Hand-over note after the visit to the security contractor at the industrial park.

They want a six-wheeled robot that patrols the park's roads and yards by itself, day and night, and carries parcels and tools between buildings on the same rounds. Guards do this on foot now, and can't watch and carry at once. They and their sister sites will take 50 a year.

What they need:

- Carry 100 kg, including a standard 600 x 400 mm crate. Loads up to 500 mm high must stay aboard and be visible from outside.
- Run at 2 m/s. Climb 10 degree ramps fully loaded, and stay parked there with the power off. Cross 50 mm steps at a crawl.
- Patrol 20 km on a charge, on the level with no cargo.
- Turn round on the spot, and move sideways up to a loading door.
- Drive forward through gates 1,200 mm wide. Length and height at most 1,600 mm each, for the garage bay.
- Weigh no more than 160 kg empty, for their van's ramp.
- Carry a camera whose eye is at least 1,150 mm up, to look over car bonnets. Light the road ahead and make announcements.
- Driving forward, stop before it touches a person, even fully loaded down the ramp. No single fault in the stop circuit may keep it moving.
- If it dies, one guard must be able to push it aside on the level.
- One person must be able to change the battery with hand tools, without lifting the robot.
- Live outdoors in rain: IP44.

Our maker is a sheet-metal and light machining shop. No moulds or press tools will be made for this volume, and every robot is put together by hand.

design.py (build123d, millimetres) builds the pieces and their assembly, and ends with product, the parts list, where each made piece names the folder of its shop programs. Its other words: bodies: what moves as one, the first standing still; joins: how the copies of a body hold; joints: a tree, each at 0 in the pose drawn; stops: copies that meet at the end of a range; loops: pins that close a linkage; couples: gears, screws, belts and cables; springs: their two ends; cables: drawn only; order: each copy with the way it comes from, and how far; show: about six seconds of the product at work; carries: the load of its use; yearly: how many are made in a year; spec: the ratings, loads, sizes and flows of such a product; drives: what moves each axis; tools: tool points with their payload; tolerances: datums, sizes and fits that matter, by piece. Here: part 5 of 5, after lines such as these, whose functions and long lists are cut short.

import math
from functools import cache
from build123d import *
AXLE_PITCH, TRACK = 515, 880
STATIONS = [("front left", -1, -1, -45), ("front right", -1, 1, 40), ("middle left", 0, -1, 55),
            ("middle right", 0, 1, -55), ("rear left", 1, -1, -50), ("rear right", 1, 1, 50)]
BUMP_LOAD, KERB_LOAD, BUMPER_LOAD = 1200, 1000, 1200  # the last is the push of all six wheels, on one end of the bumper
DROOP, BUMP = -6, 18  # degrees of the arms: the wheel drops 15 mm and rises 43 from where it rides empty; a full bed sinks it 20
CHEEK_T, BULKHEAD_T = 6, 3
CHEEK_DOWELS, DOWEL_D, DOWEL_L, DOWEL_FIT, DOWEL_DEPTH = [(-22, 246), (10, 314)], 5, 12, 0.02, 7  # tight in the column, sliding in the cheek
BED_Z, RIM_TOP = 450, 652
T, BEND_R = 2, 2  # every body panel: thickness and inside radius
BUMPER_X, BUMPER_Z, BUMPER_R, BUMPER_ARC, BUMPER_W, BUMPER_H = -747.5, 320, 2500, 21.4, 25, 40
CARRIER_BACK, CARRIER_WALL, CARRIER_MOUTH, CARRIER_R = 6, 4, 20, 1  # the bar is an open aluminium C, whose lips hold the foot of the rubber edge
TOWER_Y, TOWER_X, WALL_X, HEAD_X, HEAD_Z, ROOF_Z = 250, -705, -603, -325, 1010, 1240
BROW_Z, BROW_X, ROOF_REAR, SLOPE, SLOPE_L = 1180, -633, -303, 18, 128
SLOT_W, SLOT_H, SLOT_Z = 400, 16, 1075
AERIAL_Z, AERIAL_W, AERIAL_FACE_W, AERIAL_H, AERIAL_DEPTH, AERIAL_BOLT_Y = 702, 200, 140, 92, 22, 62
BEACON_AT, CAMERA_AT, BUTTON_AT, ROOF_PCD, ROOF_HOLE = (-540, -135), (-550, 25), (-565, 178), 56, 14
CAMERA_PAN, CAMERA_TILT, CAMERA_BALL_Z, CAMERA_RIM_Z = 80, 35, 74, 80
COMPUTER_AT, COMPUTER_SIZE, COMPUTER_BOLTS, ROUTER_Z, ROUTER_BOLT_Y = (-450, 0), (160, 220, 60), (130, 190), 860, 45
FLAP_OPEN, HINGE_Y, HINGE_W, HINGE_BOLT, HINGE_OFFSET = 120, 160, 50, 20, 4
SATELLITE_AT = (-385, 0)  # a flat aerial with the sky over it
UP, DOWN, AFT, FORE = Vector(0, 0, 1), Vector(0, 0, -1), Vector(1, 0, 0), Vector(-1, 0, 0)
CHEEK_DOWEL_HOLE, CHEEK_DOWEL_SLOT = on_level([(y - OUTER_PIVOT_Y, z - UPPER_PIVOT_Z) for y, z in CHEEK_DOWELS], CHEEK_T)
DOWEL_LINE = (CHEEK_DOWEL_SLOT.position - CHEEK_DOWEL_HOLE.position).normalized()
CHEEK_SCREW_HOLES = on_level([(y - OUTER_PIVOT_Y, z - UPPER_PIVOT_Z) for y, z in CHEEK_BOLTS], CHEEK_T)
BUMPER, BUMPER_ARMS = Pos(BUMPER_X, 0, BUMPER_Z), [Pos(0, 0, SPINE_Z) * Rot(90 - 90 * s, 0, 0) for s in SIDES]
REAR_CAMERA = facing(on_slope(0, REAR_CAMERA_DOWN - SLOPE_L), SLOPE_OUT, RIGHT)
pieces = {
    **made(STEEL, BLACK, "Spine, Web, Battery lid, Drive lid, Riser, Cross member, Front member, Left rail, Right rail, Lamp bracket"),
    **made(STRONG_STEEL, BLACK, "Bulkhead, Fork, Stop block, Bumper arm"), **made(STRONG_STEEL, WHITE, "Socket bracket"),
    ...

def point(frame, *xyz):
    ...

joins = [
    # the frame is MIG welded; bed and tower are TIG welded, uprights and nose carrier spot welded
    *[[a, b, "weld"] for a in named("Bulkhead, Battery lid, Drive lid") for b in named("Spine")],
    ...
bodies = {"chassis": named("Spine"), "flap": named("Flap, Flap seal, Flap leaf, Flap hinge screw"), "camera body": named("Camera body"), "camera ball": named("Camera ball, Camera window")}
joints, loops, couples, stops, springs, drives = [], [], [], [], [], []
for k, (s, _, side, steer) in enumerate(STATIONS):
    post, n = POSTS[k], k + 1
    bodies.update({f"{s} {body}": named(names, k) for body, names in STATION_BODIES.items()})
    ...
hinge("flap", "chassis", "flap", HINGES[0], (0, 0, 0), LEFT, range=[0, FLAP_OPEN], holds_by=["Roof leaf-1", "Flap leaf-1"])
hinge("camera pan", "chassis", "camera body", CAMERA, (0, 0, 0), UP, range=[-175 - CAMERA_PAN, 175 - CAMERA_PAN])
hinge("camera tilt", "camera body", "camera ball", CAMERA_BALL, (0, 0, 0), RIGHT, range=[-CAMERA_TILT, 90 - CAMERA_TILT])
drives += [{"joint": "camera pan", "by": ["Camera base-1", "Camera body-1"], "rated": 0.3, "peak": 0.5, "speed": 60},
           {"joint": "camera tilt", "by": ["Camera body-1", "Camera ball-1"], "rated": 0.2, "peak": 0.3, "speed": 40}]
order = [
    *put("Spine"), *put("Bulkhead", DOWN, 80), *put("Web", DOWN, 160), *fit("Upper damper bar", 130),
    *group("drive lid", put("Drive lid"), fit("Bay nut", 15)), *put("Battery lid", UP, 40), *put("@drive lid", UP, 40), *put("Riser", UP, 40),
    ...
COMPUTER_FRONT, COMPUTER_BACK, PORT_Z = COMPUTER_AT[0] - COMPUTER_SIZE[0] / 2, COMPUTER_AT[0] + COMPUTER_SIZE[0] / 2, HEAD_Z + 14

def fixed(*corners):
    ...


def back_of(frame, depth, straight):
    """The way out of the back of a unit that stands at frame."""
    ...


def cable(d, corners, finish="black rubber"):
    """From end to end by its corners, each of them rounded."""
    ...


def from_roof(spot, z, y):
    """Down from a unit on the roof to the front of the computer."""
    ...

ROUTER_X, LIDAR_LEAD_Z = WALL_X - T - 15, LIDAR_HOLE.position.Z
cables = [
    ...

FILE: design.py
    # head
    cable(5, fixed(*[(ROUTER_X, 0, z) for z in (ROUTER_Z + 45, PORT_Z)], (COMPUTER_FRONT, 0, PORT_Z))),
    cable(3, fixed((TOWER_X, 0, AERIAL_Z), (ROUTER_X, 0, AERIAL_Z), (ROUTER_X, 0, ROUTER_Z - 45))),
    cable(3, fixed((*SATELLITE_AT, ROOF_Z - 14), (*SATELLITE_AT, BROW_Z), (ROUTER_X - 6, -34, BROW_Z), (ROUTER_X - 6, -34, ROUTER_Z + 45))),
    cable(3, fixed((TOWER_X + T + 14, -20, SLOT_Z), (-640, -20, SLOT_Z), (-580, -20, PORT_Z + 22), (COMPUTER_FRONT, -20, PORT_Z + 22))),
    cable(4, from_roof(BEACON_AT, PORT_Z + 22, -45)), cable(6, from_roof(CAMERA_AT, PORT_Z + 22, 25)),
    cable(4, back_of(REAR_CAMERA, 0, 50) + fixed((COMPUTER_BACK + 30, 0, PORT_Z + 22), (COMPUTER_BACK, 0, PORT_Z + 22))),
]


# ================================================================ the product
def steered(angle_of):
    return {f"{s} steering": angle_of(row, side) - steer for s, row, side, steer in STATIONS}


def rolled(angle_of):
    return {f"{s} wheel": angle_of(side) for s, _, side, _ in STATIONS}


def in_cheek(hole, toward=Vector()):
    """A point halfway through the cheek: on a hole's axis, or on the wall beside a dowel."""
    return point(hole, *(toward * (DOWEL_D + DOWEL_FIT) / 2 + DOWN * CHEEK_T / 2))


# A cheek is gauged from its face, its dowel hole and a flank of its dowel slot; the slot's width is H9.
tolerances = {"Cheek": {"datums": [point(CHEEK_DOWEL_SLOT, -2 * DOWEL_D, 0, 0), in_cheek(CHEEK_DOWEL_HOLE), in_cheek(CHEEK_DOWEL_SLOT, UP.cross(DOWEL_LINE))],
                        "features": [{"at": in_cheek(hole), "size": [0, 0.3]} for hole in CHEEK_SCREW_HOLES]}}
SPIN = math.degrees(math.atan(AXLE_PITCH / (TRACK / 2)))  # steering angle for turning on the spot
product = {
    "name": "Six-wheeled patrol and transport robot",
    "yearly": 50,
    "pieces": pieces, "bodies": bodies, "joins": joins, "joints": joints, "loops": loops, "couples": couples, "stops": stops,
    "springs": springs, "drives": drives, "cables": cables, "order": order, "tolerances": tolerances,
    "tools": [{"on": "Bed tub-1", "at": [0, 0, BED_Z + T], "payload_kg": 100}],
    "carries": [{"on": ["Bed tub-1"], "newtons": 1000}],
    "show": [
        {"move": {**steered(lambda row, side: 0), "camera pan": -CAMERA_PAN, "camera tilt": -CAMERA_TILT}, "seconds": 1},
        {"move": {**rolled(lambda side: 360), "front left suspension": BUMP, "middle right suspension": BUMP}, "seconds": 1.2},
        {"move": {**steered(lambda row, side: -row * side * SPIN), "front left suspension": 0, "middle right suspension": 0, "camera pan": -CAMERA_PAN - 100}, "seconds": 1},
        {"move": rolled(lambda side: 360 + 240 * side), "seconds": 1},
        {"move": {**steered(lambda row, side: 90), "camera pan": 0, "camera tilt": 0}, "seconds": 1},
        {"move": {**rolled(lambda side: 720 + 240 * side), "flap": FLAP_OPEN}, "seconds": 1.2},
    ],
    # Leads pass through membrane grommets; bay cover and flap have seals. The welds that close the bend reliefs, and the sealant
    # in the laps of panels and tubs, in the skins' slots and under the screw heads, are not drawn
    "spec": {"grams": 125000, "volts": 48, "ip": 44,
             "loads": [{"joint": "front left wheel", "newton_metres": 20}, {"joint": "front left steering", "newton_metres": 30},
                       {"on": "Tyre-1", "newtons": BUMP_LOAD, "way": [0, 0, 1]}, {"on": "Tyre-1", "newtons": KERB_LOAD, "way": [1, 0, 0]},
                       {"on": "Bumper bar-1", "newtons": BUMPER_LOAD, "way": [1, 0, 0], "at": point(BUMPER * Pos(BUMPER_R, 0, 0) * Rot(0, 0, BUMPER_ARC / 2), BUMPER_W / 2 - CARRIER_BACK - BUMPER_R, 15, 0)}]},
}
